# Sludge turning machine for solar drying halls

**Who needs it and why**
We run and repair drying halls for sewage works. Sludge dries in a shallow bed under glass and must be turned daily. We need a machine that spans the bed, rides on the low side walls and works unattended. Our own fitters will build and service it.

**Volume and cost**
- 30 machines a year.
- Mid-priced. Long life counts for more than a low first price.

**The hall**
- Concrete walls 300 mm wide and 300 mm high, 11,000 ± 20 mm apart.
- 41 bays of 2.6 m, with at least 100 m of travel.
- Posts on one side, with inner faces 5,960 mm from the hall's centreline.
- Floor level within 5 mm. Bed up to 200 mm deep.
- 0 to 60 °C, wet, with ammonia.

**What it must do**
- Turn at least 800 m³ an hour.
- Leave at most 100 mm unturned along each wall, and 30 mm on the floor.
- Break the crust at a height that can be set over at least 250 mm.
- Carry 600 kg of sludge back along the hall, covering 100 m in under 20 minutes.
- Rated duty: 3,700 N m for turning, 9,500 N along the hall, and 2,700 N m to set and hold whatever breaks the crust.

**Limits**
- Mass up to 5 t, lifted in as one piece.
- Height up to 2,800 mm above the floor.
- 400 V three-phase, 25 A, 8 kW. Switchgear enclosures to IP65.
- Emergency stop within reach across the full width, front and rear.

**Making**
We have a general fabrication and machine shop, with outside suppliers for castings, mouldings, forgings, sections, coatings, drives and controls.

---

**What the bed asks of the machine**

I start with the forces. At the rated 3,700 N m, a tool that reaches 520 mm from its axis pushes on the bed with 3.7/0.52 = 7.1 kN. A 5 t machine with 600 kg of sludge, at 3% rolling resistance, needs another 1.6 kN. That makes 8.7 kN, so the 9.5 kN in the brief is a fair rating. I allow peaks of 14 kN along the hall and 5.5 kN m for turning.

Carrying 600 kg rules out a drum with tines. I choose a full-width rotor with two opposed scoops. The half circle of a 185 mm scoop has 0.054 m², and the sheets add up to 10.84 m. At 13 rpm two scoops move 2 × 0.054 × 10.84 × 780 = 910 m³ an hour. One scoop would move half of that and miss the target.

Everything I make in metal is stainless 304. Sludge would scour a zinc coat off the scoops, and ammonia and water do the rest.

**Spanning eleven metres**

Two girders stand 1.4 m apart, with a saddle for the drives at mid-span. As an upper bound I put 1,000 kg at the middle of each, to cover frame, drives, switchgear and rope pull. A plain 304 × 3 tube would sag 42 mm. A wall of about 8.5 mm would cure that but adds some 870 kg over both girders. Instead I weld a folded 3 mm strip, 120 mm wide, above and below each tube, which adds about 200 kg. I rises from 3.2e7 to about 8.8e7 mm⁴, the sag falls to 15 mm, and the stress at the cable openings is about 70 MPa. The upper strip is also the cable duct. Gussets take over where the strips end, 814 mm from the side plates, and diagonal braces keep the frame square.

The rotor hangs in the carriages' side plates, so girder sag does not lower it onto the floor.

**Moving along wet walls**

Driven wheels are the simple choice. Two of four wheels carry about 27 kN, and at a friction of 0.2 on wet concrete they pull 5.5 kN. That is too little, and even four driven wheels would give 11 kN, short of the 14 kN peak. I lay a 16B-1 chain along each wall and let a 24-tooth sprocket on each carriage climb along it. One motor drives both through cross shafts, so the bridge stays square. The output asks for 6.83 m/min, and 9.5 kN at that speed takes 1.1 × 6.83/6 = 1.25 kW, more than a 1.1 kW motor has. The 1.5 kW motor at 115 mm/s gives 13 kN, or 11.3 kN after losses. At the peak each sprocket shaft carries 7 kN × 97 mm = 680 N m, against 1,920 N m for its coupling.

The sprocket sits outside the housing. Two bearings on one solid journal take its overhung pull, which keeps most of that bending out of the tube's weld.

A chain this long stretches, by an estimated 118 mm at the peak. Springs at both ends hold it at 1.8 kN. The pulling end seats after 20 mm, and the slack end can draw in 170 mm.

Four 250 mm polyurethane wheels carry the weight. Guide rollers run 8 mm from the walls, in slots that are set to the hall's narrowest gauge. Where the walls stand wider, the bridge can drift until the scoops miss too much along one of them. So a plough, folded from 8 mm plate, hangs from each end of both side plates to 25 mm above the floor, and the leading pair pushes the outer sludge within the scoops' reach.

**Turning the rotor from both ends**

A motor at one end has no room: gear unit and motor are about 700 mm long, and only 480 mm lies between the side plate and the posts. So a 5.5 kW unit sits at mid-span, and two cross shafts drive both rotor ends through 24B-1 chains, 17 to 33 teeth. At 13 rpm it gives 4.0 kN m, or 3.7 after losses. A level full scoop needs 600 × 9.81 × 0.315 = 1.9 kN m, and the 60 N m motor brake holds 6.7 kN m through the gearing.

The rotor is weakest when level. A 114.3 mm tube and two 100 × 15 chords run unbroken through its ribs. The chords alone give 7.7e7 mm⁴. With the sheets I estimate 1.45e8, for a sag of 10 mm loaded and 28 MPa in the chords. Each scoop sheet folds on to make half of the core, which saves a separate box. The wear lips are bolted on.

**Breaking the crust**

A curved blade hangs on the rotor's axis just outside the swept circle. Its edge moves between about 435 and 130 mm above the floor, so it passes over a 200 mm bed when raised and cuts 70 mm into it when lowered. The worst case is the whole travel force on the blade. A closed box with a 50 × 15 bar on its ridge has I of about 4.3e7 mm⁴, so it bends 19 mm at 9.5 kN and 28 mm at 14 kN. The lips pass its ribs at 31 mm.

Two drums set the blade. On each, one rope lifts and a second holds down. The shortest rope lever is about 410 mm, so 2,700 N m needs 355 N m at the winch. The 0.18 kW worm unit, at 1.4 rpm, gives this if its efficiency is above 29%.

**Making thirty a year**

At this volume tooling for large pieces would not pay. Plates and sheets are laser cut and folded, bars and tubes sawn, journals turned. Bays and strips stay under 2.4 m long, and tabs and notches locate the welds. The cable trough is the exception: 41 lengths a machine, and a channel almost as deep as it is wide, so it is roll formed. Bearings, chains, wheels, couplings, gear motors and controls are bought.

**Power, assembly and service**

Supply comes through an energy chain in a trough on the posts, fed at mid-hall. Its moving end floats 85 mm either way on two rods, as bridge and trough never line up exactly. Cables run through a conduit to the cabinet, then inside the front girder's upper strip. Leads for the carriages pass through gaps at the gussets' roots.

The drives go onto the welded bridge first, then the left carriage. Blade and rotor are raised into it, and the right carriage closes the frame. Shovel bearings, sprockets and chains follow through the service windows. The machine is lowered onto the walls by holes in its side plates. Later, a wheel rolls out once its scraper is unbolted and its axle drawn, and a main gear motor lifts out after its coupling hubs slide back.

**Check against the brief**

- Output: the scoops can move 910 m³/h if they fill, which is to be tested. At 6 m/min a 200 mm bed would offer only 10.84 × 0.18 × 360 = 700 m³/h of fresh sludge, which misses the 800. The least speed is 800/(10.84 × 0.18 × 60) = 6.83 m/min, so the bridge travels at 6.9, which brings 10.84 × 0.18 × 414 = 808 m³/h. The rest is sludge turned twice. Ridges on the floor take 4 mm off the mean depth, which leaves 790, so this is missed until the rotor gets more edges (see Floor).
- Unturned strip at the walls: met where the gauge is even, 67 mm nominal from the scoops' ends, and 91 mm with the widest walls, at 0 °C and with all play on one side. Where it varies, rollers set at 10,980 mm have 20 mm more play at 11,020 mm, and the scoops alone would leave 111 mm. The ploughs start 41 mm further out, so it is met on paper there too, with 111 − 41 = 70 mm. How much wet sludge slides back behind them, and how much the trailing pair pushes back to the walls, is to be tested.
- Floor: missed. The lips pass at 20 mm, or 25 mm over a low spot, but the bridge moves 265 mm between cuts, which leaves ridges 13 mm higher: 38 mm. Two more cutting edges between the scoops would bring the ridges down to 3 mm. The model doesn't have them, and they must be worked out before release.
- Crust height: met, about 300 mm.
- Travel: met, 103.5 m between buffers. 100 m takes 14.5 minutes.
- 600 kg payload: met. The half circles hold 0.58 m³, the space up to the lip holds the rest, and the brake holds the scoop level.
- Rated duty: not shown for turning, as 3.7 kN m after estimated losses only equals the need, and motors are commonly rated to 40 °C. Their torque at 60 °C has to be worked out, for travel with the blade up too, and larger ones chosen if it falls short. Missed for travel with the blade down: the pull is held to 6.6 kN, and even that wants a stronger winch. The blade's 2,700 N m waits on the worm unit's efficiency.
- Mass: 4.3 t estimated, to be weighed. The average wheel load with sludge is 12.0 kN, against 15.7 kN allowed; the most loaded wheel is to be weighed too.
- Height: met, 2,510 mm.
- Posts: about 30 mm clear over the bolt heads with the bridge centred, but only 2 mm when wall tolerance, roller setting and roller play add up on that side. That takes half the tolerance at each wall, so walls and posts are to be measured from the centreline in each hall.
- Heat: met for the rollers, which keep 5 mm at 65 °C. Cabinet and inverters get hotter than the hall's 60 °C by their own losses, so ratings and cooling have to be worked out, then tested.
- Ammonia: met for the stainless pieces. The bought chains and sprockets are plain steel, and the cable glands and the limit switches' lock nuts are nickel-plated brass, which ammonia can crack. Glands and nuts must become plastic or stainless ones, and the life of chains and sprockets is to be tested.
- Supply: at the rated duty the shovel's and the travel motor draw about 7.6 kW together, and controls take most of the rest. The blade's motor would add 0.3 kW, which misses the 8 kW, so the controller sets the blade only while the shovel stands. The travel motor could draw 0.3 kW more as well, so its inverter holds the pull to 9.5 kN but for short peaks. If both motors peak they draw about 11 kW, which is missed: the inverters must cap their joint power. Uncapped, the motors take 21.5 A of the 25 A at their peaks, but the inverters' mains current isn't worked out yet. To be measured.
- IP65: enclosures are bought to it, but I add openings, so to be tested.
- Emergency stops: met, with cords along both girders and a button on each carriage.
- Cost: not costed.
- Life: not shown; that of bearings, chains and welds has to be worked out.

The weak spots stay open. Only 3 mm would remain between blade and lips at the peak force, and the rotor's own sag of 10 mm can use that up, so that force must be kept off the blade, and this gap is to be tested. Pressure on the blade's curved face passes through its pivot, but the whole 9.5 kN on the lowered edge, 410 mm below the axis, would bring 3.9 kN m. That is more than the blade's 2.7, so the travel inverter limits its pull while the blade is down, to 6.6 kN. That is 2.7 kN m from the edge, but the blade's own weight, about 360 kg at 0.6 m, adds 2.1, so its winch must hold 4.8 kN m, or 440 N m at its shaft with the lowered blade's rope lever of 585 mm. This is missed: a larger worm unit needs more than the 78 mm between shaft and saddle, and its place, shafts, keys and ropes have still to be worked out. The model doesn't have this winch, and the machine isn't released without it. At 6.6 kN the blade bends 13 mm, which leaves 31 − 13 − 10 = 8 mm to the sagging rotor, but full turning needs 8.7 kN, so the crust may need a pass of its own. On the narrowest track a side plate passes the wall at 2 mm when its roller touches, so a wear limit for the rollers has to be set before release. Where the gauge is 40 mm wider than the rollers' setting, a bridge that has drifted to one wall passes the other wall's vane at up to 6 + 16 + 40 = 62 mm, and the limit switch senses only to 32. So strips on the walls before the end stops must bring the gauge there back to the rollers' setting. The model doesn't have them, and the machine isn't released without them. At peak pull on a day 35 K warmer than when it was set, the slack chain end needs about 180 mm and has 170, so the nuts are reset between winter and summer.

design.py (build123d, millimetres) builds the pieces and their assembly, and ends with product, the parts list, where each made piece names the folder of its shop programs. Its other words: bodies: what moves as one, the first standing still; joins: how the copies of a body hold; joints: a tree, each at 0 in the pose drawn; holds_by: the pair that keeps a setting, or hand, or load; lifts_off: kept on by its weight, or free to be pulled out; stops: copies that meet at the end of a range; couples: gears, screws, belts and cables; springs: their two ends; cables: drawn only; order: each copy with the way it comes from, and how far; show: about six seconds of the product at work; stands: false if it is held, hung or bolted down; mounted: what a wall, door or bench holds; yearly: how many are made in a year; spec: the ratings, loads, sizes and flows of such a product; drives: what moves each axis; tools: tool points with their payload. Part 1 of 5:

FILE: design.py
"""Travelling sludge turner for a 12 m solar drying hall. x across the hall, y along it, z up from the hall floor."""
import math

from build123d import *


# ---- Stock and fits
COVER_T, SHEET_T, WALL_T, PLATE_T, STOUT_T, HEAVY_T = 2, 3, 4, 6, 8, 12  # stainless sheet and plate
BEND = 1.5  # inner radius of every fold, in thicknesses
FIT = 0.03  # comes off each journal
SEAM = 0.1  # gap where a plate is notched round another for welding
CLEAR = {5: 5.5, 6: 6.6, 8: 9, 10: 11, 12: 13.5, 14: 15.5, 16: 17.5, 20: 22}  # ISO 273 clearance holes
PITCH = {5: 0.8, 6: 1, 8: 1.25, 10: 1.5, 12: 1.75, 14: 2, 16: 2, 20: 2.5}
HEXAGON = {5: (8, 3.5, 4.7), 6: (10, 4, 5.2), 8: (13, 5.3, 6.8), 10: (16, 6.4, 8.4), 12: (18, 7.5, 10.8), 14: (21, 8.8, 12.8), 16: (24, 10, 14.8), 20: (30, 12.5, 18)}  # flats, head, nut
LOCK_NUT = {6: 7.3, 8: 9.2, 10: 11.4, 12: 14.4, 14: 17, 16: 19.6, 20: 24}  # height over the nylon ring
WASHER = {14: (15, 28, 2.5), 20: (21, 37, 3)}  # ISO 7089: bore, outside, thickness
FLANGE_HEAD = {6: (14.2, 1.1), 12: (26, 1.8)}  # DIN 6921 and 6926: diameter and edge of the flange
CLINCH = {5: (6.4, 8.7, 2), 6: (8.7, 11, 4)}  # self-clinching nuts: shank and its hole, body, height
SUNK_HEAD = {10: 22.5, 12: 27}  # countersinks for ISO 10642
VENT = 5  # in each hollow that is welded shut
KEYS = {30: (8, 7, 4, 50), 50: (14, 9, 5.5, 56), 60: (18, 11, 7, 80), 80: (22, 14, 9, 80)}  # DIN 6885 by shaft: width, height, depth in the shaft, length

# ---- Track
GAUGE, WALL_W, WALL_H = 11000, 300, 300
HALL_BAY, HALL_BAYS = 2600, 41  # walls, long chains and trough are as long as the hall, which gives 100 m of travel
TRACK = HALL_BAYS * HALL_BAY
TRACK_Y = 12 * HALL_BAY
WALL_X = GAUGE / 2 + WALL_W / 2
WALL_L = TRACK + 2 * 900  # runs on under the chain anchors
STOP_Y = TRACK / 2 - 250  # face of the end stops from the track's middle
STOP_W, STOP_L, STOP_H, STOP_RIB_X = 280, 312, 430, 120
STOP_BOLTS = [(x, y) for x in (-60, 60) for y in (70, 250)]
BUFFER_D, BUFFER_L, BUFFER_Z, ANCHOR_Z = 75, 50, 680, 345
ANCHOR_H, ANCHOR_WINDOW, ANCHOR_EYE, ANCHOR_ROD = 80, (50, 55), (24, 25, 45, 70), 860  # its plate, its way through the stop, its eye (with the start before the stop) and bolt
SPRING = dict(wire=9, outer=63, active_coils=36, free_length=605, fitted_length=425)  # 10 N/mm: 1.8 kN on each end of a travel chain
SPRING_GUIDE, SPRING_SEAT = (38, 10, 405), 66  # the pulling end of a chain draws its seat down onto the guide tube
ANCHOR_RANGE = [SPRING_GUIDE[2] - SPRING["fitted_length"], 170]  # the slack end draws in what the other run stretches
VANE_W, VANE_OVERRUN, VANE_STEM, VANE_Z, VANE_BOLTS_Z = 260, 60, 80, (80, 700), (120, 220)  # it covers its switch until the buffers are flat
TROUGH_X, TROUGH_Z, TROUGH_W, TROUGH_H = 5760, 1900, 154, 150
TROUGH_L, TROUGH_STUD, GLIDE_LEG = HALL_BAY - 6, 30, 40  # the lengths stand apart, to grow in the sun; studs from each joint
POST_X, POST_W, POST_H, POST_TAP = 6010, 100, 2900, 18
POSTS_Y = [TRACK_Y + k * HALL_BAY - TRACK / 2 for k in range(HALL_BAYS + 1)]
SHELF_W, SHELF_DROP, SHELF_BOLT = 132, 80, (28, -48)
SHELF_SET = (15, 10)  # slots line the trough up by so much each way, across and along the hall
BAYS_Y = [y + (HALL_BAY - POST_W - SHELF_W) / 2 for y in POSTS_Y[:-1]]  # middle of each length of trough
CONNECTOR, CONNECTOR_BOLT = (145, 180, 50), 20  # end brackets of the energy chain, which has 5 mm of play in the trough
FEED_BAY, FEED_Y = HALL_BAYS // 2, (CONNECTOR[1] - TROUGH_L) / 2 + 5  # the fixed end lies at the start of the middle length

# ---- Girders
TUBE_D, TUBE_Y, TUBE_Z = 304, 700, 1080
PLATE_X = 5474  # inner face of the side plates
TUBE_L = PLATE_X - 4
STRIP_W, STRIP_TOP, STRIP_END = 120, 212, 4660  # the folded strips above and below each tube
STRIP_L = STRIP_END / 2  # each half comes in two lengths
STRIP_FOOT = math.sqrt((TUBE_D / 2) ** 2 - (STRIP_W / 2 - SHEET_T) ** 2) + SEAM
STRIP_NOTCHES, STRIP_NOTCH = 7, (215, 10)  # in each length; the tabs between are welded to the tube
DUCT_MOUTHS, DUCT_MOUTH_TOP = ((270, 460), (4370, STRIP_END)), 178  # where cables leave the upper strip
FLANGE_D, FLANGE_PCD, FLANGE_BOLTS, BACKING_T, BACKING_BORE = 420, 370, 12, 16, 320
GUSSET_Y, GUSSET_L, GUSSET_FLANGE, GUSSET_ROOT = 129, 812, 70, 215  # outer face from the tube's axis, length, flange, start of the flange
GUSSET_UPPER, GUSSET_LOWER = (680, 30), (615, 155)  # height from the tube's axis, and the level edge at its root
GUSSET_FOOT = math.sqrt((TUBE_D / 2) ** 2 - (GUSSET_Y - PLATE_T) ** 2) + SEAM
GUSSET_WINDOW = ((130, 225), (590, 225), (305, 388), (130, 388))
GUSSET_NOTCHES, GUSSET_NOTCH, GUSSET_SLOT = (345, 620), (140, 30), (345, 475)
GUSSET_BOLT_Y, GUSSET_BOLTS_Z = 85, (265, 415, 565)
TRIM_L = {"Short": 160, "Long": 270}  # rubber over the upper edges of the mouths
EYE_X, EYE_D, EYE_H = 2660, 100, 60  # they lift the bare frame, before the cross shafts go in
EYE_PAD, EYE_PAD_T = (250, STRIP_W - 16), STOUT_T  # leads the eye's pull into the strip's legs
SADDLE_W, SADDLE_Y, SADDLE_Z, SADDLE_H = 360, (-880, 930), 1322, 192
BRACE_X, BRACE_W, BRACE_H, BRACE_Z = (2400, 3300), 100, 60, 1254  # diagonal from the front to the rear girder
BRACE_SPAN = 2 * (TUBE_Y - STRIP_W / 2 - SEAM)
BRACE_ANGLE = math.degrees(math.atan2(BRACE_X[1] - BRACE_X[0], BRACE_SPAN))
BRACE_L = math.hypot(BRACE_X[1] - BRACE_X[0], BRACE_SPAN)
REST_X, REST_GAP, REST_HORN, REST_WEB = 900, 5, 25, 70  # a cross shaft lies in these while its coupling is open

# ---- Carriages
OUTER_X, HOUSE_Y, HOUSE_Z = 5675, 940, (330, 1773)  # outer face, end faces, lower and upper edge of the end housings
INSIDE_X = PLATE_X + PLATE_T
HOUSE_X = (INSIDE_X + OUTER_X - WALL_T) / 2
CARRIAGE_Y, SKIRT_Z, HOOD_Z, APRON_Z, CHEEK_X = 1250, 215, 770, 594, 5637
WINDOW_W, WINDOW_TOP, COVER_W = 460, 1700, 524  # service window and its cover
COVER_SCREWS = [(y, z) for y in (-247, 247) for z in (380, 820, 1260, 1680)]
LID_BAR_Y, LID_BAR_W, LID_SCREWS_X = 880, 80, (-50, 50)
SLING_D, SLING_AT = 40, (360, 1725)  # shackle holes: with the lids off, the whole machine hangs from a spreader by its side plates
WHEEL_D, WHEEL_W, WHEEL_HUB, WHEEL_Y, AXLE_D = 250, 80, 90, 1090, 35
WHEEL_BOX_X = (INSIDE_X + CHEEK_X) / 2
WHEEL_X, WHEEL_Z = WHEEL_BOX_X + 20, WALL_H + WHEEL_D / 2  # its tread keeps 30 from the wall's edge
WHEEL_TUBE, WHEEL_SPACERS = (42.4, 3.2), [room - WHEEL_HUB / 2 - 0.5 for room in (WHEEL_X - INSIDE_X, CHEEK_X - WHEEL_X)]
AXLE_X, AXLE_L, AXLE_FLAT = CHEEK_X + PLATE_T + 3, 187, 11  # its outer end
KEEPER, KEEPER_BOLT = (100, 36), (32, 33)  # DIN 15058 keeper plate in a slot of the axle
KEEPER_Z = AXLE_FLAT + SEAM + KEEPER[1] / 2
SCRAPER_Z, SCRAPER_LEG, SCRAPER_BOLTS = (308, 365), 82, [(42, 340), (67, 340)]  # with it unbolted, a wheel rolls out under the apron
ROLLER_D, ROLLER_W, ROLLER_HUB, ROLLER_Y, ROLLER_TOP = 100, 50, 55, 1060, 290
ROLLER_PLAY, ROLLER_SET = 8, 10  # to each wall at 35 C (11 at 0 C, 5 at 65 C); slots set each roller by so much either way, to the narrowest gauge
ROLLER_X = GAUGE / 2 - ROLLER_D / 2 - ROLLER_PLAY
PLOUGH_Z, PLOUGH_FOOT, PLOUGH_TIP = (25, 285), 40, (-54, -105)  # its tip passes inside the scoops' ends
TRAVEL = STOP_Y - BUFFER_L - CARRIAGE_Y  # each way from the middle

# ---- Travel drive
CHAIN_16B = dict(pitch=25.4, roller=15.88, inside=17.02, plate=21, inner=4.2, outer=3.1, pin=8.28, wide=36.1, tooth=16.2)  # ISO 606
CHAIN_24B = dict(pitch=38.1, roller=25.4, inside=25.4, plate=33.4, inner=6.2, outer=5, pin=14.63, wide=53.4, tooth=24.1)  # ISO 606
DRIVE_TEETH, IDLER_TEETH, PINION_TEETH, ROTOR_TEETH = 24, 20, 17, 33


def pitch_radius(chain, teeth):
    return chain["pitch"] / 2 / math.sin(math.pi / teeth)


TRAVEL_Y, TRAVEL_Z, CHAIN_X = -TUBE_Y, 1500, 5740
OMEGA_RISE, OMEGA_TAIL = 43, 10  # links in each upright and each level run of the omega loop
IDLER_Y = pitch_radius(CHAIN_16B, DRIVE_TEETH) + pitch_radius(CHAIN_16B, IDLER_TEETH)
IDLER_Z = TRAVEL_Z - OMEGA_RISE * CHAIN_16B["pitch"]
CHAIN_Z = IDLER_Z - pitch_radius(CHAIN_16B, IDLER_TEETH)
IDLER_BOX_W, IDLER_BOX_L, IDLER_BOX_Z, IDLER_HUB = 105, 860, (335, 595), 46
IDLER_BOX_X = OUTER_X + IDLER_BOX_W / 2
IDLER_ROOM = IDLER_BOX_W - HEAVY_T - WALL_T  # between the box's thick back and its outer side
IDLER_ROOM_X = OUTER_X + HEAVY_T + IDLER_ROOM / 2
IDLER_TUBE, IDLER_NUT = (28, 3.5), (60, 20)  # spacers, and the tapped disc behind each idler
IDLER_SPACERS = (CHAIN_X - IDLER_HUB / 2 - OUTER_X - HEAVY_T, OUTER_X + IDLER_BOX_W - WALL_T - CHAIN_X - IDLER_HUB / 2)
GUIDE_W, GUIDE_L, GUIDE_Z, GUIDE_GROOVE, GUIDE_BOLT = IDLER_ROOM - 1, 80, (308, 370), (50, 32), (20, 356)
GUIDE_FLARE = (6, 15)  # leads the connecting links in, which stand 23.5 from the chain's middle
GUIDE_X = IDLER_ROOM_X + (IDLER_ROOM - GUIDE_W) / 2
GUIDE_Y = (IDLER_BOX_L - GUIDE_L) / 2
LIMIT_X, LIMIT_Y, LIMIT_Z, LIMIT_D = 5763, -1080, 645, 30  # limit switch on each carriage: it passes its vane at 6 to 22 mm where the gauge is the one that the rollers are set to, and senses to 32
VANE_Y = {s: LIMIT_Y + s * (TRAVEL + VANE_OVERRUN - VANE_W / 2) for s in (-1, 1)}
# Cross shafts: axis, journal, tube and wall, where the journals end, where the tube ends, middle of the outer key
# Each outer coupling hub slides back on its journal, clear of the jaws, so that a gear motor lifts out
TRAVEL_SHAFT = dict(y=TRAVEL_Y, z=TRAVEL_Z, d=50, tube=101.6, wall=3, ends=(290, 5750), span=(430, 5440), key=5717)
TRAVEL_COUPLING = dict(d=160, hub=135, long=85, gap=40, bore=50)
TRAVEL_FOOT = 18
# Two units on each solid journal take the overhung sprocket's moment; they are tightened with the shaft lying in its coupling
TRAVEL_BRACKET, TRAVEL_SEAT = (260, 220), OUTER_X - WALL_T - STOUT_T  # behind the outer unit
COLLAR, PLUG = 10, 30  # each journal stands in its tube
TRAVEL_CASE = dict(y=(-120, 290), top=152, w=164, motor=(200, -39), d=170, long=328, feet=[(x, y) for x in (-105, 105) for y in (-95, 90)])

# ---- Shovel
ROTOR_Z, ROTOR_X = 540, 5445  # the end plates are set to length in a jig, and have 9 mm each side
RIBS_X, RIB_R, RIB_PEAK = (-3525, -1175, 1175, 3525), 200, (130, 100)
SCOOP_AT, SCOOP_R, SCOOP_WRAP, SCOOP_LIP = (315, 20), 185, 150, 50  # centre, radius and wrap of a scoop, and the flat that takes the lip
CORE_Y, CORE_Z, CORE_TOP, CORE_SLOPE = 105, 151.5, 147, 40  # the same sheet folds on to form half of the core: its side, its top and that one's width
CORE_TUBE = (114.3, SHEET_T)
# Tube and chords run unbroken through the ribs, whose welds then see 21 MPa each way, and 33 under the rated load
CHORD, CHORD_Y = (100, 15), 42
CHORD_Z, CHORD_L = CORE_Z + (SHEET_T + CHORD[1]) / 2, ROTOR_X - HEAVY_T
CORE_VENT = (8, [(0, 100)])
BAY_L = {"middle": RIBS_X[2] - RIBS_X[1] - PLATE_T, "end": ROTOR_X - HEAVY_T - RIBS_X[3] - PLATE_T / 2}
LIP_T, LIP_Z, LIP_BEVEL, LIP_LAND, LIP_BOLT_Z, LIP_BOLTS = 8, (15, 95), 45, 2, 45, 8
LIP_Y = SCOOP_AT[0] + SCOOP_R + SHEET_T
STRUT_Z, STRUTS = (25, 65), 4
STUB_D, STUB_END, STUB_BODY = 80, 5665, (120, 150)  # its body stands in the end plate and in a diaphragm
STUB_X = ROTOR_X - STUB_BODY[1]
BOSS_D, BOSS_T, BOSS_BORE, BOSS_RECESS = 275, 36, 160, (170, 26)  # one recess centres both the seal carrier and the bearing
CARRIER_BORE, CARRIER_RELIEF, SPIGOT_D, SPIGOT_L, SEAL = 84, (104, 3), 130, 20, (100, 10)
NIPPLE_AT, NIPPLE_TAIL = (330, 720), 22  # the rotor's bearings are greased from outside
SHOVEL_Z, SHOVEL_CHAIN_X, SHOVEL_LINKS, SPROCKET_HUB = 1545, 5600, 78, (-20, 65)
SHOVEL_SHAFT = dict(y=0, z=SHOVEL_Z, d=60, tube=133, wall=4, ends=(355, 5665), span=(515, 5440), key=5622)
SHOVEL_COUPLING = dict(d=200, hub=160, long=100, gap=45, bore=60)
SHOVEL_CASE = dict(y=(-385, 150), top=222, w=210, motor=(-250, -25), d=250, long=490, feet=[(x, y) for x in (-70, 70) for y in (-330, 100)])
TENSIONER_Z, TENSIONER_W, TENSIONER_BOLTS = 1150, 150, [(-300, -45), (-300, 45)]
LEVEL_R, GLAND_AT = 160, (-560, 1340)  # level switch over the rotor's axis, and where its lead leaves the housing
# Flanged bearing units by bore: side or diameter, bolts apart, bolt hole, flange, housing, insert's middle, inner ring (outside, start, end)
UCF = {50: (143, 111, 16, 18, 40, 22, (62.5, 3, 54.6)), 60: (175, 143, 19, 20, 48, 29, (75.6, 3.6, 68.7)), 80: (240, 200 / math.sqrt(2), 23, 18, 42, 18, (99, -15.3, 67.3))}
UCFC_PILOT, UCFC_BODY, UCFC_FITTING = 16, 160, (92, 30)  # the 80 is a round cartridge with a pilot; tip of its grease fitting
UCFL = (197, 115, 157, 19, 16)  # the oval unit for 50: length, width, bolts apart, bolt hole, flange

# ---- Blade, as raised: radii from the rotor's axis, angles up from +y
# A box with a flat bar on its ridge, 255 deep: it gives 2 mm a kN toward the lips, which pass its ribs at 31
BLADE_R, BLADE_RIB_R, BLADE_ARC, BLADE_DROP, BLADE_OVERRUN = 555, 551, (-11, 37), 36, 1
BLADE_MIDDLE, BLADE_BACK, RIDGE_R, RIDGE_W, SPINE = sum(BLADE_ARC) / 2, 20, 795, 60, (50, 15)
BLADE_PLATES = (HEAVY_T, HEAVY_T, PLATE_T, PLATE_T, PLATE_T, HEAVY_T, HEAVY_T)  # ends, horns and ribs
BLADE_BAY = 1806
BLADE_TOE, BLADE_HEEL = (572, BLADE_ARC[0]), (575, BLADE_ARC[1] + 1)  # corners of a rib
# A horn at each drum reaches back over the rotor, so that a second rope holds the blade down; its shoulder meets a stop under the girder
LUGS, HORN_RIM, HORN_SHOULDER, BLADE_STOP_L = {"lift": (585, 40), "hold": (575, 112)}, ((660, 70), (600, 115)), (600, 750), 150
BLADE_STOP_Z = TUBE_Z - STRIP_TOP - STOUT_T
BLADE_X = 3 * BLADE_BAY + sum(BLADE_PLATES[1:-1]) / 2
BLADE_SHIMS = 3  # under each arm; none to six of them take up 12 mm either way in the welded lengths, and leave 1 to 3 mm of end play
ARM_X, ARM_R, ARM_SCREWS = BLADE_X + HEAVY_T + BLADE_SHIMS * COVER_T, 105, ((590, 1), (690, 13), (590, 25))
BUSH_D, BUSH_FLANGE = 146, (156, 4.2)
WINCH_Y, WINCH_Z, WINCH_D, WINCH_ENDS = 550, 1400, 30, (2, 3830)
WINCH_TUBE, WINCH_KEY, WINCH_JOINT = 28, 33, 110  # a keyed stub is welded into each tube; a pillow block passes over both to its turned seat
DRUM_X, DRUM_D, DRUM_L, DRUM_FLANGE, ROPE_D = BLADE_X - BLADE_BAY - HEAVY_T / 2, 101.6, 148, 130, 6
DRUM_SHAFT_D, DRUM_SHAFT_X, ROPE_ANCHOR, ROPE_EYE = 32, DRUM_X - 230, 35, (16, 32, 110)  # ball's width, head, length
PILLOW_X, PILLOW_H, PILLOW_BOLTS, PILLOW_FOOT, PILLOW_RING = 152, 42.9, 121, 17, (39.7, -15.9, 22.2)  # UCP206, each side of the drum
WINCH_BRACKET_W, WINCH_BRACKET_Y, WINCH_BRACKET_FOOT = 420, 455, 1200
WINCH_FOOT, WINCH_FEET = 12, [(x, y) for x in (-73, 73) for y in (-60, 55)]
BED_SENSOR_Y = 890

# ---- Electrics
HOOD_X, HOOD_Y, HOOD_SPAN, HOOD_DEEP = (3030, 4590), -762, (1290, 2068), 313
HOOD_BOLTS = [(y, z) for y in (-900, -980) for z in (1400, 1520)]
HOOD_ROOF_X, HOOD_CHEEK_Z = 3690, 1570  # the roof covers the inverters only, and the right cheek is low
PANEL_Y = HOOD_Y - SHEET_T
CABINET_X, CABINET_Z, CABINET_W, CABINET_DEEP, CABINET_STUDS, CABINET_BOSS = 4170, 1700, 700, 280, 600, 32
CABINET_TAP, CABINET_MOUTH, DOOR_EARTH = 15, 660, (280, -270)
CABINET_SKIN, ROOF_VENT, ROOF_VENT_AT = 1.5, (150, 60, 100), (150, -140)  # across, high, opening
PANEL_SWITCHES, PANEL_HOLE, PANEL_DEPTH = {"Mode switch": (-215, 160), "Reset button": (-215, 50)}, 22.3, 45  # in the cabinet's right side
EARTH_AT, LUG_T, LUG_L = (-915, 1265), 2, 34  # the bridge's earth stud, on the right-hand stand bracket
CABINET_GLANDS = [(-285 + 30 * k, -245 + 60 * (k % 2)) for k in range(21)]
INVERTER_X, INVERTER_Z, INVERTER, INVERTER_BOLTS = (3217, 3531), 1625, (248, 250, 490), (180, 430)
INVERTER_GLANDS = [(x, -195) for x in (-90, -45, 0, 45, 90)]
MOUNT_W, RAIL_L, RAILS_Z, RAIL_SCREW = 640, 560, (210, 20, -170), 270  # inside the cabinet
RAIL_Y = PANEL_Y - CABINET_BOSS - SHEET_T
# Modules on the rails: width, height, depth, rail, places along it
MODULES = {"Main breaker": (72, 90, 75, 0, [-220]), "Safety contactor": (45, 85, 100, 0, [-140, -90]), "Motor breaker": (45, 97, 95, 0, [-20, 30, 80]),
           "Blade contactor": (45, 58, 75, 0, [150, 200]), "Power supply": (60, 125, 125, 1, [-230]), "Controller": (180, 100, 75, 1, [-105]),
           "Bus switch": (45, 100, 85, 1, [12]), "Safety relay": (45, 100, 120, 1, [62, 110]), "Control fuse": (18, 90, 75, 1, [150]), "Brake relay": (16, 80, 70, 1, [175]),
           "Control breaker": (36, 90, 75, 1, [220]), "Terminal strip": (500, 60, 45, 2, [0])}
MAST, MAST_Y, MAST_Z = (100, 200), 500, (1400, 2507)
ARM_W, ARM_L, ARM_Z = 70, 422, 2370  # the tow arm
FORK_X, FORK_W, FORK_H, FORK_L, ROD_D, ROD_Y, ROD_Z, LINK_Z = 5795, 260, 75, 140, 16, 50, 2285, 2190
ROD_L, ROD_TAP, LINK_FOOT = FORK_W - 2 * WALL_T, 22, 80
SLEEVE, SLIDE_BUSH = (25, 4, 80), (18, 12, 24, 1)  # the tow link floats on two rods in flanged bushes (seat, length, flange)
FLOAT = (ROD_L - SLEEVE[2]) / 2 - SLIDE_BUSH[3]
CONDUIT_D, CONDUIT_WALL, CONDUIT_FROM, CONDUIT_L, CONDUIT_RISE = 40, 1.5, (4718, 1266), 715, 33
CONDUIT_Y = -TUBE_Y - GUSSET_Y - CONDUIT_D / 2
CONDUIT_WAY = Vector(1, 0, 0).rotate(Axis.Y, -CONDUIT_RISE)
STOP_SHELF_X, STOP_SHELF_Z, STOP_BUTTON_X, STOP_BUTTON_Y, STOP_BUTTON_BOLT = (5590, 5850), 1297, 5788, 55, 40
CORD_Y, CORD_Z, CORD_ARMS_X, CORD_LUG_X = 970, 868, (1470, 4365), 5500
CORD_SWITCH, CORD_SWITCH_X, CORD_SWITCH_BOLTS = (155, 60, 95), 5458, [(55, -30), (55, 30)]
SOCKET_AT, SOCKET, SOCKET_BOLT = (5537, 1470), (70, 60, 135), 52
PLUG_THREAD, PLUG_EXIT = (12, 8), (30, 0, 16)  # angled M12 x 1 plugs to IEC 61076-2-101
STATION_ENTRY, SWITCH_ENTRY, SOCKET_ENTRY = (-61, 0, 22), (-20, -CORD_SWITCH[1] / 2, CORD_SWITCH[2] / 2), (0, -35, -42)  # their glands
SENSOR_D, SENSOR_ENDS, SENSOR_BRACKET, SENSOR_HOLE = 18, (-35, 15), (65, 46, 40, 50), 27
SENSOR_NUT = {SENSOR_D: (24, 4), LIMIT_D: (36, 5)}  # flats and height
LEVEL_X = INSIDE_X + SENSOR_BRACKET[0] - SHEET_T

SIDES = (-1, 1)
CORNERS = [(s, t) for s in SIDES for t in SIDES]
EX, EY, EZ = Vector(1, 0, 0), Vector(0, 1, 0), Vector(0, 0, 1)
ON = (Align.CENTER, Align.CENTER, Align.MIN)
UNDER = (Align.CENTER, Align.CENTER, Align.MAX)


# ---------------------------------------------------------------- Sketch helpers
def polar(radius, angle):
    return radius * math.cos(math.radians(angle)), radius * math.sin(math.radians(angle))


def walk(start, heading, t, moves):
    """Stations (point, heading) along the middle of a sheet: a move is a flat's length, or a bend's (angle to the left, inner radius)."""
    at, legs = Vector(start), []
    for move in moves:
        if isinstance(move, tuple):
            turn, side = move[0], math.copysign(90, move[0])
            centre = at + Vector(polar(move[1] + t / 2, heading + side))
            legs.append([(centre + Vector(polar(move[1] + t / 2, heading + turn * k - side)), heading + turn * k) for k in (0, 0.5, 1)])
        else:
            legs.append([(at, heading), (at + Vector(polar(move, heading)), heading)])
        at, heading = legs[-1][-1]
    return legs


def sheet_section(start, heading, t, *moves):
    legs = walk(start, heading, t, moves)
    with BuildSketch() as section:
        with BuildLine():
            for leg in legs:
                for side in (-90, 90):
                    (ThreePointArc if len(leg) == 3 else Line)(*[at + Vector(polar(t / 2, way + side)) for at, way in leg])
            for at, way in (legs[0][0], legs[-1][-1]):
                Line(at + Vector(polar(t / 2, way - 90)), at + Vector(polar(t / 2, way + 90)))
        make_face()
    return section.sketch


def folded(t, *corners):
    """Section of a sheet whose middle line runs through the corners."""
    runs = [Vector(b) - Vector(a) for a, b in zip(corners, corners[1:])]
    ways = [math.degrees(math.atan2(run.Y, run.X)) for run in runs]
    turns = [(b - a + 180) % 360 - 180 for a, b in zip(ways, ways[1:])]
    setback = [0, *((BEND + 0.5) * t * math.tan(math.radians(abs(turn) / 2)) for turn in turns), 0]
    moves = [runs[0].length - setback[1]]
    for k, turn in enumerate(turns, 1):
        moves += [(turn, BEND * t), runs[k].length - setback[k] - setback[k + 1]]
    return sheet_section(corners[0], ways[0], t, *moves)


def channel(w, h, t):
    """A folded U, its back on the x axis and its legs hanging down."""
    return folded(t, ((t - w) / 2, -h), ((t - w) / 2, -t / 2), ((w - t) / 2, -t / 2), ((w - t) / 2, -h))


def angle(a, b, t):
    """A folded L, its heel at the origin and its legs ending at x = a and y = b."""
    x, y = math.copysign(t / 2, a), math.copysign(t / 2, b)
    return folded(t, (a, y), (x, y), (x, b))


def wrapped(*circles):
    """The outline drawn round circles (centre, radius), given anticlockwise."""
    ways = []
    for (a, ra), (b, rb) in zip(circles, circles[1:] + circles[:1]):
        run = Vector(b) - Vector(a)
        ways.append(math.degrees(math.atan2(run.Y, run.X) - math.acos((ra - rb) / run.length)))
    with BuildSketch() as outline:
        with BuildLine():
            for k, (centre, radius) in enumerate(circles):
                after, reach = circles[(k + 1) % len(circles)]
                CenterArc(centre, radius, ways[k - 1], (ways[k] - ways[k - 1]) % 360)
                Line(Vector(centre) + Vector(polar(radius, ways[k])), Vector(after) + Vector(polar(reach, ways[k])))
        make_face()
    return outline.sketch


def outline(*corners, radius=0):
    with BuildSketch() as shape:
        with BuildLine():
            Polyline(*corners, close=True)
        make_face()
        if radius:
            fillet(shape.vertices(), radius)
    face = shape.sketch.face()
    return face if face.normal_at().Z > 0 else -face


def span(x, y):
    return outline((x[0], y[0]), (x[1], y[0]), (x[1], y[1]), (x[0], y[1]))


def holes(d, points, mode=Mode.SUBTRACT):
    """Round holes in the sketch that is open."""
    for point in points:
        add(Face(Wire.make_circle(d / 2)).moved(Location(tuple(point))), mode=mode)


def bores(plane, d, points, depth):
    """Holes in the part that is open, from the plane against its normal."""
    for point in points:
        add(Solid.make_cylinder(d / 2, depth, Plane(plane.from_local_coords(tuple(point)), z_dir=-plane.z_dir)), mode=Mode.SUBTRACT)


def girder_seat(y):
    """What a cross plate gives up to sit on the girder at y."""
    with BuildSketch() as seat:
        with Locations((y, TUBE_Z)):
            Circle(TUBE_D / 2 + SEAM)
            Rectangle(STRIP_W + 2 * SEAM, 2 * (STRIP_TOP + SEAM))
    return seat.sketch


def square(side):
    return [(s * side / 2, t * side / 2) for s, t in CORNERS]


def spread(length, count):
    return [length * ((k + 0.5) / count - 0.5) for k in range(count)]


def round_tube(d, wall, length):
    with BuildPart() as tube:
        with BuildSketch():
            Circle(d / 2)
            Circle(d / 2 - wall, mode=Mode.SUBTRACT)
        extrude(amount=length)
    return tube.part


def box_tube(w, h, length):
    with BuildPart() as tube:
        with BuildSketch():
            RectangleRounded(w, h, 2 * SHEET_T)
            RectangleRounded(w - 2 * SHEET_T, h - 2 * SHEET_T, SHEET_T, mode=Mode.SUBTRACT)
        extrude(amount=length)
    return tube.part


def turned(profile, keyway=None):
    """A turned piece from its half section (radius, z), with a keyway (shaft, middle) toward +x."""
    with BuildPart() as piece:
        with BuildSketch(Plane.XZ):
            add(outline(*profile))
        revolve(axis=Axis.Z)
        if keyway:
            wide, high, deep, long = KEYS[keyway[0]]
            with BuildSketch(Plane.YZ.offset(keyway[0] / 2 - deep)):
                with Locations((0, keyway[1])):
                    SlotOverall(long, wide, rotation=90)
            extrude(amount=high, mode=Mode.SUBTRACT)
    return piece.part


# ---------------------------------------------------------------- Track
def make_wall():
    with BuildPart() as wall:
        Box(WALL_W, WALL_L, WALL_H, align=ON)
        chamfer(wall.edges().filter_by(Axis.Y).group_by(Axis.Z)[-1], 8)
        bores(Plane.XY.offset(WALL_H), 16, [(x, t * (STOP_Y + y)) for x, y in STOP_BOLTS for t in SIDES], 50)
        bores(Plane.YZ.offset(WALL_W / 2), 12, [(s * VANE_Y[s], z) for s in SIDES for z in VANE_BOLTS_Z], 40)
    return wall.part


def make_stop_base():
    with BuildPart() as base:
        with BuildSketch():
            with Locations((0, STOP_L / 2)):
                RectangleRounded(STOP_W, STOP_L, 5)
            holes(CLEAR[16], STOP_BOLTS)
        extrude(amount=HEAVY_T)
    return base.part


def make_stop_upright():
    foot = WALL_H + HEAVY_T
    with BuildPart() as upright:
        with BuildSketch(Plane.XZ) as plate:
            Rectangle(STOP_W - 20, STOP_H, align=(Align.CENTER, Align.MIN))
            fillet(plate.vertices().group_by(Axis.Y)[-1], 10)
            holes(CLEAR[12], [(WHEEL_BOX_X - WALL_X, BUFFER_Z - foot)])
            with Locations((CHAIN_X - WALL_X, 0)):
                RectangleRounded(ANCHOR_WINDOW[0], 2 * ANCHOR_WINDOW[1], 8, mode=Mode.SUBTRACT)
        extrude(amount=HEAVY_T / 2, both=True)
    return upright.part


def make_stop_rib():
    long = STOP_L - 2 * HEAVY_T
    with BuildPart() as rib:
        with BuildSketch(Plane.YZ):
            add(outline((0, 0), (long, 0), (long, ANCHOR_H), (20, STOP_H - 20), (0, STOP_H - 20)))
        extrude(amount=PLATE_T / 2, both=True)
    return rib.part


def make_anchor_plate():
    with BuildPart() as plate:
        with BuildSketch(Plane.XZ):
            Rectangle(STOP_W - 20, ANCHOR_H, align=(Align.CENTER, Align.MIN))
            holes(SPRING_GUIDE[0] - 2 * SPRING_GUIDE[1], [(CHAIN_X - WALL_X, ANCHOR_Z - WALL_H - HEAVY_T)])
        extrude(amount=HEAVY_T / 2, both=True)
    return plate.part


def make_spring_guide():
    return round_tube(*SPRING_GUIDE)


def make_anchor_spring():
    return round_tube(SPRING["outer"], SPRING["wire"], SPRING["fitted_length"])


def make_spring_seat():
    return round_tube(SPRING_SEAT, (SPRING_SEAT - CLEAR[16]) / 2, HEAVY_T)


def make_buffer_plate():
    return turned([(0, -30), (6, -30), (6, 0), (BUFFER_D / 2, 0), (BUFFER_D / 2, 3), (0, 3)])


def make_buffer_rubber():
    return turned([(0, 3), (BUFFER_D / 2, 3), (BUFFER_D / 2, BUFFER_L - 5), (BUFFER_D / 2 - 5, BUFFER_L), (0, BUFFER_L)])


def make_chain_anchor():
    """Tension bolt whose eye takes the chain's connecting link; the eye stands on z = 0."""
    wide, high, long, _ = ANCHOR_EYE
    with BuildPart() as anchor:
        Cylinder(8, ANCHOR_ROD, align=UNDER)
        Box(wide, high, long, align=ON)
        bores(Plane.YZ.offset(wide / 2), 8.4, [(0, long - 13)], wide)
    return anchor.part


def make_limit_vane():
    with BuildPart() as vane:
        with BuildSketch(Plane.YZ):
            low, high = VANE_Z
            half = [(VANE_STEM / 2, low), (VANE_STEM / 2, high - 200), (VANE_W / 2, high - 120), (VANE_W / 2, high)]
            add(outline(*half, *[(-y, z) for y, z in half[::-1]], radius=8))
            holes(CLEAR[12], [(0, z) for z in VANE_BOLTS_Z])
        extrude(amount=HEAVY_T)
    return vane.part


def make_vane_packer():
    with BuildPart() as packer:
        with BuildSketch(Plane.YZ):
            with Locations((0, sum(VANE_BOLTS_Z) / 2)):
                RectangleRounded(VANE_STEM, sum(VANE_BOLTS_Z) - 2 * VANE_Z[0], 8)
            holes(CLEAR[12], [(0, z) for z in VANE_BOLTS_Z])
        extrude(amount=HEAVY_T)
    return packer.part


def make_hall_post():
    with BuildPart() as post:
        Box(280, 280, HEAVY_T, align=ON)
        with BuildSketch():
            RectangleRounded(POST_W, POST_W, 8)
        extrude(amount=POST_H)
        with Locations((0, 0, HEAVY_T)):
            Box(POST_W - 12, POST_W - 12, POST_H - 2 * HEAVY_T, align=ON, mode=Mode.SUBTRACT)
        with Locations((0, (POST_TAP - POST_W) / 2, TROUGH_Z)):  # tapped pad
            Box(POST_W - 16, POST_TAP, SHELF_DROP, align=UNDER)
        bores(Plane.XZ.offset(POST_W / 2), 12, [(s * SHELF_BOLT[0], TROUGH_Z + SHELF_BOLT[1]) for s in SIDES], POST_TAP)
    return post.part


def make_trough_shelf():
    """Lies against the post's front face, whose middle is the origin."""
    reach, spare = TROUGH_X - POST_X, SHELF_BOLT[0] + SHELF_SET[0] + 20
    with BuildPart() as shelf:
        with BuildSketch(Plane.YZ.offset(spare)):
            add(angle(-SHELF_W, -SHELF_DROP, WALL_T))
        extrude(amount=reach - TROUGH_W / 2 - spare)
        with BuildSketch(Plane.XZ):
            with Locations(*[(s * SHELF_BOLT[0], SHELF_BOLT[1]) for s in SIDES]):
                SlotCenterToCenter(2 * SHELF_SET[0], CLEAR[12])
        extrude(amount=WALL_T, mode=Mode.SUBTRACT)
        with BuildSketch():
            with Locations(*[(reach, t * TROUGH_STUD - SHELF_W / 2) for t in SIDES]):
                SlotCenterToCenter(2 * SHELF_SET[1], CLEAR[6], rotation=90)
        extrude(amount=-WALL_T, mode=Mode.SUBTRACT)
    return shelf.part


TROUGH_STUDS = [(0, t * (HALL_BAY / 2 - TROUGH_STUD)) for t in SIDES]  # flush with the floor


def make_trough():
    with BuildPart() as trough:
        with BuildSketch(Plane.XZ):
            add(channel(TROUGH_W, TROUGH_H, COVER_T), rotation=180)
        extrude(amount=TROUGH_L / 2, both=True)
        floor = Plane.XY.offset(COVER_T)
        bores(floor, 6, TROUGH_STUDS, COVER_T)
        bores(floor, CLEAR[6], [(0, FEED_Y + t * CONNECTOR_BOLT) for t in SIDES], COVER_T)
    return trough.part


def make_glide_rail():
    """Carries the energy chain's upper run where there is no lower run; its top lies on z = 0."""
    with BuildPart() as rail:
        with BuildSketch(Plane.XZ):
            add(channel(TROUGH_W - 2 * (COVER_T + SEAM), GLIDE_LEG, COVER_T))
        extrude(amount=TROUGH_L / 2, both=True)
    return rail.part


def make_chain_connector():
    with BuildPart() as connector:
        Box(*CONNECTOR, align=ON)
        fillet(connector.edges().filter_by(Axis.X), 10)
        bores(Plane.XY.offset(15), 6, [(0, t * CONNECTOR_BOLT) for t in SIDES], 15)
    return connector.part


# ---------------------------------------------------------------- Girders
def make_main_tube():
    return round_tube(TUBE_D, SHEET_T, TUBE_L)


def make_lower_strip():
    with BuildPart() as strip:
        with BuildSketch(Plane.YZ):
            add(channel(STRIP_W, STRIP_TOP - STRIP_FOOT, SHEET_T))
        extrude(amount=STRIP_L)
        with BuildSketch(Plane.XZ):
            with Locations(*[(STRIP_L / 2 + x, STRIP_FOOT - STRIP_TOP) for x in spread(STRIP_L, STRIP_NOTCHES)]):
                Rectangle(STRIP_NOTCH[0], 2 * STRIP_NOTCH[1])
        extrude(amount=STRIP_W, both=True, mode=Mode.SUBTRACT)
    return strip.part


def duct(start, end):
    """The upper strip is also the cable duct; both legs have a mouth."""
    with BuildPart() as strip:
        add(make_lower_strip())
        with BuildSketch(Plane.XZ):
            add(outline((start, -STRIP_TOP), (end, -STRIP_TOP), (end, DUCT_MOUTH_TOP - STRIP_TOP), (start, DUCT_MOUTH_TOP - STRIP_TOP), radius=12))
        extrude(amount=STRIP_W, both=True, mode=Mode.SUBTRACT)
    return strip.part


def make_inner_upper_strip():
    return duct(*DUCT_MOUTHS[0])


def make_outer_upper_strip():
    return duct(DUCT_MOUTHS[1][0] - STRIP_L, STRIP_L + 20)


def edge_trim(length):
    """Grips the sheet's edge, which lies along x."""
    with BuildPart() as trim:
        with BuildSketch(Plane.YZ):
            with Locations((0, 3)):
                RectangleRounded(SHEET_T + 4, 10, 1.5)
            Rectangle(SHEET_T - 0.6, 10, align=(Align.CENTER, Align.MIN), mode=Mode.SUBTRACT)
        extrude(amount=length / 2, both=True)
    return trim.part


def make_short_edge_trim():
    return edge_trim(TRIM_L["Short"])


def make_long_edge_trim():
    return edge_trim(TRIM_L["Long"])


FLANGE_HOLES = [polar(FLANGE_PCD / 2, 360 / FLANGE_BOLTS * k) for k in range(FLANGE_BOLTS)]


def flange_ring(bore, hole, t):
    with BuildPart() as ring:
        with BuildSketch():
            Circle(FLANGE_D / 2)
            Circle(bore / 2, mode=Mode.SUBTRACT)
            holes(hole, FLANGE_HOLES)
        extrude(amount=t)
    return ring.part


def make_tube_flange():
    return flange_ring(TUBE_D + 2 * SEAM, CLEAR[16], HEAVY_T)


def make_backing_ring():
    return flange_ring(BACKING_BORE, 16, BACKING_T)


def gusset(height, level, mirrored):
    """Its heel is the origin, the web runs along +x, and z counts from the tube's axis."""
    with BuildPart() as plate:
        with BuildSketch():
            add(angle(GUSSET_L, GUSSET_FLANGE, PLATE_T))
        extrude(amount=height)
        with BuildSketch(Plane.XZ):
            add(outline((0, GUSSET_ROOT), (100, GUSSET_ROOT), (135, GUSSET_FOOT), (GUSSET_L, GUSSET_FOOT), (GUSSET_L, STRIP_TOP), (level, height), (0, height)))
            add(outline(*GUSSET_WINDOW, radius=24), mode=Mode.SUBTRACT)
            with Locations(*[(x, GUSSET_FOOT) for x in GUSSET_NOTCHES]):  # the tabs between are welded to the tube
                RectangleRounded(GUSSET_NOTCH[0], 2 * GUSSET_NOTCH[1], 6, mode=Mode.SUBTRACT)
        extrude(amount=-GUSSET_FLANGE, mode=Mode.INTERSECT)
        with Locations((0, 0, GUSSET_SLOT[0])):  # relief through the fold
            Box(80, 44, GUSSET_SLOT[1] - GUSSET_SLOT[0], align=ON, mode=Mode.SUBTRACT)
        bores(Plane.YZ.offset(PLATE_T), CLEAR[12], [(GUSSET_Y - GUSSET_BOLT_Y, z) for z in GUSSET_BOLTS_Z], PLATE_T)
        if mirrored:
            mirror(about=Plane.YZ, mode=Mode.REPLACE)
    return plate.part


def make_upper_gusset_left():
    return gusset(*GUSSET_UPPER, False)


def make_upper_gusset_right():
    return gusset(*GUSSET_UPPER, True)


def make_lower_gusset_left():
    return gusset(*GUSSET_LOWER, True)


def make_lower_gusset_right():
    return gusset(*GUSSET_LOWER, False)


def make_backing_bar():
    with BuildPart() as bar:
        with BuildSketch(Plane.YZ):
            RectangleRounded(44, GUSSET_BOLTS_Z[2] - GUSSET_BOLTS_Z[0] + 60, 5)
            holes(12, [(0, z - GUSSET_BOLTS_Z[1]) for z in GUSSET_BOLTS_Z])
        extrude(amount=HEAVY_T / 2, both=True)
    return bar.part


def make_lifting_eye():
    with BuildPart() as eye:
        with BuildSketch(Plane.XZ):
            Rectangle(EYE_D, EYE_H, align=(Align.CENTER, Align.MIN))
            holes(EYE_D, [(0, EYE_H)], Mode.ADD)
            holes(EYE_D / 2, [(0, EYE_H)])
        extrude(amount=HEAVY_T / 2, both=True)
    return eye.part


def make_eye_pad():
    with BuildPart() as pad:
        with BuildSketch():
            RectangleRounded(*EYE_PAD, 15)
        extrude(amount=EYE_PAD_T)
    return pad.part


def make_saddle():
    with BuildPart() as saddle:
        with BuildSketch(Plane.XZ.offset(-SADDLE_Y[1])):
            add(channel(SADDLE_W, SADDLE_H, PLATE_T))
        extrude(amount=SADDLE_Y[1] - SADDLE_Y[0])
        with BuildSketch(Plane.YZ):
            with Locations((0, -SADDLE_Z)):
                add([girder_seat(t * TUBE_Y) for t in SIDES])
        extrude(amount=SADDLE_W, both=True, mode=Mode.SUBTRACT)
        bores(Plane.XY, CLEAR[12], [(x, TRAVEL_Y + y) for x, y in TRAVEL_CASE["feet"]], PLATE_T)
        bores(Plane.XY, CLEAR[16], SHOVEL_CASE["feet"], PLATE_T)
        bores(Plane.XY, CLEAR[10], [(x, WINCH_Y + y) for x, y in WINCH_FEET], PLATE_T)
        bores(Plane.XY, SENSOR_D, [(0, BED_SENSOR_Y)], PLATE_T)
    return saddle.part


def make_brace():
    with BuildPart() as brace:
        with Locations((0, 0, -BRACE_L)):
            add(box_tube(BRACE_W, BRACE_H, 2 * BRACE_L))
        with Locations(Rot(0, BRACE_ANGLE, 0)):  # both ends are mitred to the strips
            Box(2 * BRACE_L, 2 * BRACE_H, BRACE_SPAN, mode=Mode.INTERSECT)
        bores(Plane.YZ.offset(BRACE_W / 2), VENT, [(0, 0)], SHEET_T)
    return brace.part


def make_shaft_rest():
    foot, end = TUBE_Z + STRIP_TOP, TUBE_Y + STRIP_W / 2
    with BuildPart() as rest:
        with BuildSketch(Plane.YZ):
            add(span((-end, end), (foot, foot + REST_WEB)))
            for shaft in (TRAVEL_SHAFT, SHOVEL_SHAFT):
                seat, y = shaft["tube"] / 2 + REST_GAP, shaft["y"]
                add(outline((y - STRIP_W / 2, foot), (y + STRIP_W / 2, foot), (y + seat + REST_HORN, shaft["z"]), (y - seat - REST_HORN, shaft["z"])))
                holes(2 * seat, [(y, shaft["z"])])
        extrude(amount=PLATE_T / 2, both=True)
    return rest.part


def make_blade_stop():
    with BuildPart() as stop:
        with BuildSketch():
            RectangleRounded(BLADE_STOP_L, STRIP_W, 10)
        extrude(amount=STOUT_T)
    return stop.part


def make_winch_bracket():
    top, rear = WINCH_Z - PILLOW_H, TUBE_Y + STRIP_W / 2 - 10
    with BuildPart() as bracket:
        with BuildSketch(Plane.XZ.offset(-rear)):
            add(channel(WINCH_BRACKET_W, top - WINCH_BRACKET_FOOT, PLATE_T))
        extrude(amount=rear - WINCH_BRACKET_Y)
        with BuildSketch(Plane.YZ):
            with Locations((0, -top)):
                add(girder_seat(TUBE_Y))
                add(outline((WINCH_BRACKET_Y, top - 50), (WINCH_BRACKET_Y, WINCH_BRACKET_FOOT), (WINCH_BRACKET_Y + 80, WINCH_BRACKET_FOOT)))
        extrude(amount=WINCH_BRACKET_W, both=True, mode=Mode.SUBTRACT)
        with BuildSketch():  # the drum dips through, and the rope hangs from it
            with Locations((0, WINCH_Y)):
                RectangleRounded(DRUM_L + 40, DRUM_FLANGE + 20, 10)
        extrude(amount=-PLATE_T, mode=Mode.SUBTRACT)
        bores(Plane.XY, CLEAR[14], [(s * PILLOW_X, WINCH_Y + t * PILLOW_BOLTS / 2) for s, t in CORNERS], PLATE_T)
    return bracket.part


def make_stand_bracket():
    back = -TUBE_Y - STRIP_W / 2
    with BuildPart() as bracket:
        with BuildSketch(Plane.YZ):
            add(outline((back, TUBE_Z + 50), (back, 1560), (-1010, 1560), (-1010, 1360), (-870, TUBE_Z + 50)))
            holes(TUBE_D + 2 * SEAM, [(-TUBE_Y, TUBE_Z)])
            holes(CLEAR[10], HOOD_BOLTS)
            holes(CLEAR[8], [EARTH_AT])
            holes(20, [(back, TUBE_Z + DUCT_MOUTH_TOP + 3)])  # passes the edge trim
        extrude(amount=PLATE_T / 2, both=True)
    return bracket.part


def make_cord_arm():
    reach = CORD_Y - TUBE_Y - STRIP_W / 2
    with BuildPart() as arm:
        with BuildSketch(Plane.YZ):
            add(outline((0, 10), (reach - 40, -18), (reach, -18), (reach, 18), (0, 48)))
            holes(36, [(reach, 0)], Mode.ADD)
            holes(16, [(reach, 0)])
        extrude(amount=PLATE_T / 2, both=True)
    return arm.part


def make_conduit():
    return round_tube(CONDUIT_D, CONDUIT_WALL, CONDUIT_L)


# ---------------------------------------------------------------- Carriages
def make_side_plate():
    with BuildPart() as plate:
        with BuildSketch(Plane.YZ):
            half = [(CARRIAGE_Y, SKIRT_Z), (CARRIAGE_Y, HOOD_Z), (HOUSE_Y, HOOD_Z), (HOUSE_Y, HOUSE_Z[1])]
            add(outline(*half, *[(-y, z) for y, z in half[::-1]]))
            for t in SIDES:
                add(span((t * ROLLER_Y - 55, t * ROLLER_Y + 55), (SKIRT_Z, ROLLER_TOP)), mode=Mode.SUBTRACT)
                holes(BACKING_BORE - 40, [(t * TUBE_Y, TUBE_Z)])
                holes(CLEAR[16], [(t * TUBE_Y + y, TUBE_Z + z) for y, z in FLANGE_HOLES])
                holes(CLEAR[12], [(t * (TUBE_Y + GUSSET_BOLT_Y), TUBE_Z + up * z) for up in SIDES for z in GUSSET_BOLTS_Z])
                holes(AXLE_D + 0.3, [(t * WHEEL_Y, WHEEL_Z)])
                holes(CLEAR[10], [(t * WHEEL_Y + k * KEEPER_BOLT[0], WHEEL_Z + KEEPER_BOLT[1]) for k in SIDES])
                holes(CLEAR[8], [(t * (CARRIAGE_Y - y), z) for y, z in SCRAPER_BOLTS])
                holes(SLING_D, [(t * SLING_AT[0], SLING_AT[1])])
            holes(BOSS_D + 2 * SEAM, [(0, ROTOR_Z)])
            holes(TRAVEL_SHAFT["d"] + 16, [(TRAVEL_Y, TRAVEL_Z)])
            holes(CLEAR[16], [(TRAVEL_Y, TRAVEL_Z + up * UCFL[2] / 2) for up in SIDES])
            holes(SHOVEL_SHAFT["d"] + 16, [(0, SHOVEL_Z)])
            holes(CLEAR[16], [(y, SHOVEL_Z + z) for y, z in square(UCF[60][1])])
            holes(CLEAR[12], [(t * y, TENSIONER_Z + z) for y, z in TENSIONER_BOLTS for t in SIDES])
            holes(20, [GLAND_AT])
        extrude(amount=PLATE_T / 2, both=True)
    return plate.part


def outer_wall(side):
    """The folded shell of an end housing; its outer face lies on x = 0."""
    with BuildPart() as wall:
        with BuildSketch(Plane.XY.offset(HOUSE_Z[0])):
            add(channel(2 * HOUSE_Y, OUTER_X - INSIDE_X, WALL_T), rotation=-90)
        extrude(amount=HOUSE_Z[1] - HOUSE_Z[0])
        with BuildSketch(Plane.YZ):
            add(outline((-WINDOW_W / 2, 0), (WINDOW_W / 2, 0), (WINDOW_W / 2, WINDOW_TOP), (-WINDOW_W / 2, WINDOW_TOP), radius=30))
            holes(CLINCH[6][0], COVER_SCREWS, Mode.ADD)
            holes(TRAVEL_SHAFT["d"] + 16, [(TRAVEL_Y, TRAVEL_Z)], Mode.ADD)
            holes(CLEAR[14], [(TRAVEL_Y + y, TRAVEL_Z + z) for y, z in square(UCF[50][1])], Mode.ADD)
            holes(IDLER_NUT[0] + 20, [(TRAVEL_Y + t * IDLER_Y, IDLER_Z) for t in SIDES], Mode.ADD)
            holes(10, [(side * NIPPLE_AT[0], NIPPLE_AT[1])], Mode.ADD)
        extrude(amount=-WALL_T, mode=Mode.SUBTRACT)
        end = Plane.XZ.offset(HOUSE_Y if side > 0 else WALL_T - HOUSE_Y)  # the cord switches stand at opposite corners
        bores(end, CLINCH[6][0], [(CORD_SWITCH_X + x - OUTER_X, CORD_Z + z) for x, z in CORD_SWITCH_BOLTS], WALL_T)
        if side > 0:
            bores(end, CLINCH[6][0], [(SOCKET_AT[0] - OUTER_X, SOCKET_AT[1] + t * SOCKET_BOLT) for t in SIDES], WALL_T)
        else:
            mirror(about=Plane.YZ, mode=Mode.REPLACE)
    return wall.part


def make_outer_wall_left():
    return outer_wall(-1)


def make_outer_wall_right():
    return outer_wall(1)


def make_bearing_bracket():
    """Backs the outer wall behind the travel shaft's bearing, and leads the chain's pull into the side plate."""
    with BuildPart() as bracket:
        with BuildSketch():
            add(channel(TRAVEL_BRACKET[0], OUTER_X - WALL_T - INSIDE_X, STOUT_T), rotation=-90)
        extrude(amount=TRAVEL_BRACKET[1] / 2, both=True)
        bores(Plane.YZ, TRAVEL_SHAFT["d"] + 16, [(0, 0)], STOUT_T)
        bores(Plane.YZ, CLEAR[14], square(UCF[50][1]), STOUT_T)
    return bracket.part

def make_chain_cover():
    with BuildPart() as cover:
        with BuildSketch(Plane.YZ):
            with Locations((0, HOUSE_Z[0])):
                RectangleRounded(COVER_W, WINDOW_TOP + 25 - HOUSE_Z[0], 10, align=(Align.CENTER, Align.MIN))
            holes(CLEAR[6], COVER_SCREWS)
        extrude(amount=COVER_T)
    return cover.part


def make_lid():
    with BuildPart() as lid:
        with BuildSketch():
            RectangleRounded(OUTER_X - PLATE_X + 1, 2 * HOUSE_Y + 10, 5)
            holes(CLEAR[8], [(x, t * LID_BAR_Y) for x in LID_SCREWS_X for t in SIDES])
        extrude(amount=COVER_T)
    return lid.part


def make_lid_bar():
    with BuildPart() as bar:
        with BuildSketch():
            Rectangle(OUTER_X - WALL_T - INSIDE_X, LID_BAR_W)
            holes(8, [(x, 0) for x in LID_SCREWS_X])
        extrude(amount=-HEAVY_T)
    return bar.part


def make_wheel_hood():
    with BuildPart() as hood:
        with BuildSketch(Plane.YZ):
            add(angle(HOUSE_Y - CARRIAGE_Y, APRON_Z - HOOD_Z, PLATE_T))
        extrude(amount=(CHEEK_X - INSIDE_X) / 2, both=True)
    return hood.part


def make_wheel_cheek():
    """About the axle; +y is the carriage's end."""
    with BuildPart() as cheek:
        with BuildSketch(Plane.YZ):
            add(span((HOUSE_Y - WHEEL_Y, CARRIAGE_Y - WHEEL_Y), (SCRAPER_Z[0] + 7 - WHEEL_Z, HOOD_Z - WHEEL_Z)))
            holes(AXLE_D + 0.3, [(0, 0)])
            holes(CLEAR[8], [(CARRIAGE_Y - WHEEL_Y - y, z - WHEEL_Z) for y, z in SCRAPER_BOLTS])
        extrude(amount=PLATE_T / 2, both=True)
    return cheek.part


def make_wheel_scraper():
    """Its face lies on y = 0, and its legs are tapped."""
    wide = CHEEK_X - INSIDE_X
    with BuildPart() as scraper:
        with BuildSketch():
            add(channel(wide, SCRAPER_LEG, STOUT_T))
        extrude(amount=SCRAPER_Z[1] - SCRAPER_Z[0])
        bores(Plane.YZ.offset(wide / 2), 8, [(-y, z - SCRAPER_Z[0]) for y, z in SCRAPER_BOLTS], wide)
    return scraper.part


AXLE_PROFILE = [(0, 0), (AXLE_D / 2 - 1.5, 0), ((AXLE_D - FIT) / 2, 1.5), ((AXLE_D - FIT) / 2, AXLE_L - 1), (AXLE_D / 2 - 1, AXLE_L), (0, AXLE_L)]
AXLE_SLOT = (AXLE_X - PLATE_X - 0.25, PLATE_T + 0.5)  # start and width


def make_wheel_axle():
    with BuildPart() as axle:
        add(turned(AXLE_PROFILE))
        with Locations((AXLE_FLAT, 0, AXLE_SLOT[0])):
            Box(AXLE_D, AXLE_D, AXLE_SLOT[1], align=(Align.MIN, Align.CENTER, Align.MIN), mode=Mode.SUBTRACT)
    return axle.part


def make_keeper_plate():
    with BuildPart() as keeper:
        with BuildSketch(Plane.YZ):
            RectangleRounded(*KEEPER, 4)
            holes(CLEAR[10], [(t * KEEPER_BOLT[0], KEEPER_BOLT[1] - KEEPER_Z) for t in SIDES])
        extrude(amount=PLATE_T / 2, both=True)
    return keeper.part


def make_wheel_spacer():
    return round_tube(*WHEEL_TUBE, WHEEL_SPACERS[0])


def make_short_wheel_spacer():
    return round_tube(*WHEEL_TUBE, WHEEL_SPACERS[1])


def make_wheel_centre():
    rim, w, hub = WHEEL_D / 2 - 15, WHEEL_W / 2, WHEEL_HUB / 2 - 1
    half = [(36, hub), (46, hub), (50, 6), (rim - 14, 6), (rim - 10, w), (rim, w)]
    return turned(half + [(r, -z) for r, z in half[::-1]])


def make_wheel_tread():
    with BuildPart() as tread:
        Cylinder(WHEEL_D / 2, WHEEL_W)
        fillet(tread.edges().filter_by(GeomType.CIRCLE), 4)
        Cylinder(WHEEL_D / 2 - 15, WHEEL_W, mode=Mode.SUBTRACT)
    return tread.part


def bearing_pair(bore, ring, outside, long):
    """Sealed ball bearings with their inner rings and spacer, as they sit in a wheel."""
    half = [(bore / 2, long / 2), (ring / 2, long / 2), (ring / 2, long / 2 - 2), (outside / 2 - 0.05, long / 2 - 2)]
    return turned(half + [(r, -z) for r, z in half[::-1]])


def make_wheel_bearings():
    return bearing_pair(AXLE_D, 46, 72, WHEEL_HUB)


def make_roller_bracket():
    with BuildPart() as bracket:
        with BuildSketch() as plate:
            add(outline((PLATE_X - ROLLER_X, -80), (PLATE_X - ROLLER_X, 80), (-40, 35), (-40, -35)))
            fillet(plate.vertices().group_by(Axis.X)[0], 20)
            SlotCenterToCenter(2 * ROLLER_SET, 20.4, mode=Mode.SUBTRACT)
        extrude(amount=HEAVY_T)
    return bracket.part


def make_wall_plough():
    """Its foot lies on the side plate's inner face, x = 0; +y is the carriage's end."""
    with BuildPart() as plough:
        with BuildSketch():
            add(folded(STOUT_T, (-STOUT_T / 2, 0), (-STOUT_T / 2, -PLOUGH_FOOT), PLOUGH_TIP))
        extrude(amount=(PLOUGH_Z[1] - PLOUGH_Z[0]) / 2, both=True)
    return plough.part


def make_guide_roller():
    with BuildPart() as roller:
        Cylinder(ROLLER_D / 2, ROLLER_W)
        fillet(roller.edges().filter_by(GeomType.CIRCLE), 5)
        Cylinder(23.5, ROLLER_W, mode=Mode.SUBTRACT)
    return roller.part


def make_roller_bearings():
    return bearing_pair(20.1, 29, 47, ROLLER_HUB)


def make_idler_box():
    """Guards the idlers and carries them; its top lies on z = 0."""
    top = IDLER_BOX_Z[1]
    with BuildPart() as box:
        with BuildSketch(Plane.XZ):
            with Locations((IDLER_BOX_W / 2, 0)):
                add(angle(-IDLER_BOX_W, IDLER_BOX_Z[0] - top, WALL_T))
        extrude(amount=IDLER_BOX_L / 2, both=True)
        with Locations(*[(IDLER_BOX_W / 2, t * pitch_radius(CHAIN_16B, DRIVE_TEETH), 0) for t in SIDES]):  # the chain rises through these
            Box(140, 50, 60, mode=Mode.SUBTRACT)
        outer = Plane.YZ.offset(IDLER_BOX_W / 2)
        bores(outer, 20.4, [(t * IDLER_Y, IDLER_Z - top) for t in SIDES], IDLER_BOX_W)
        bores(outer, CLEAR[8], [(s * GUIDE_Y + t * GUIDE_BOLT[0], GUIDE_BOLT[1] - top) for s, t in CORNERS], WALL_T)
    return box.part
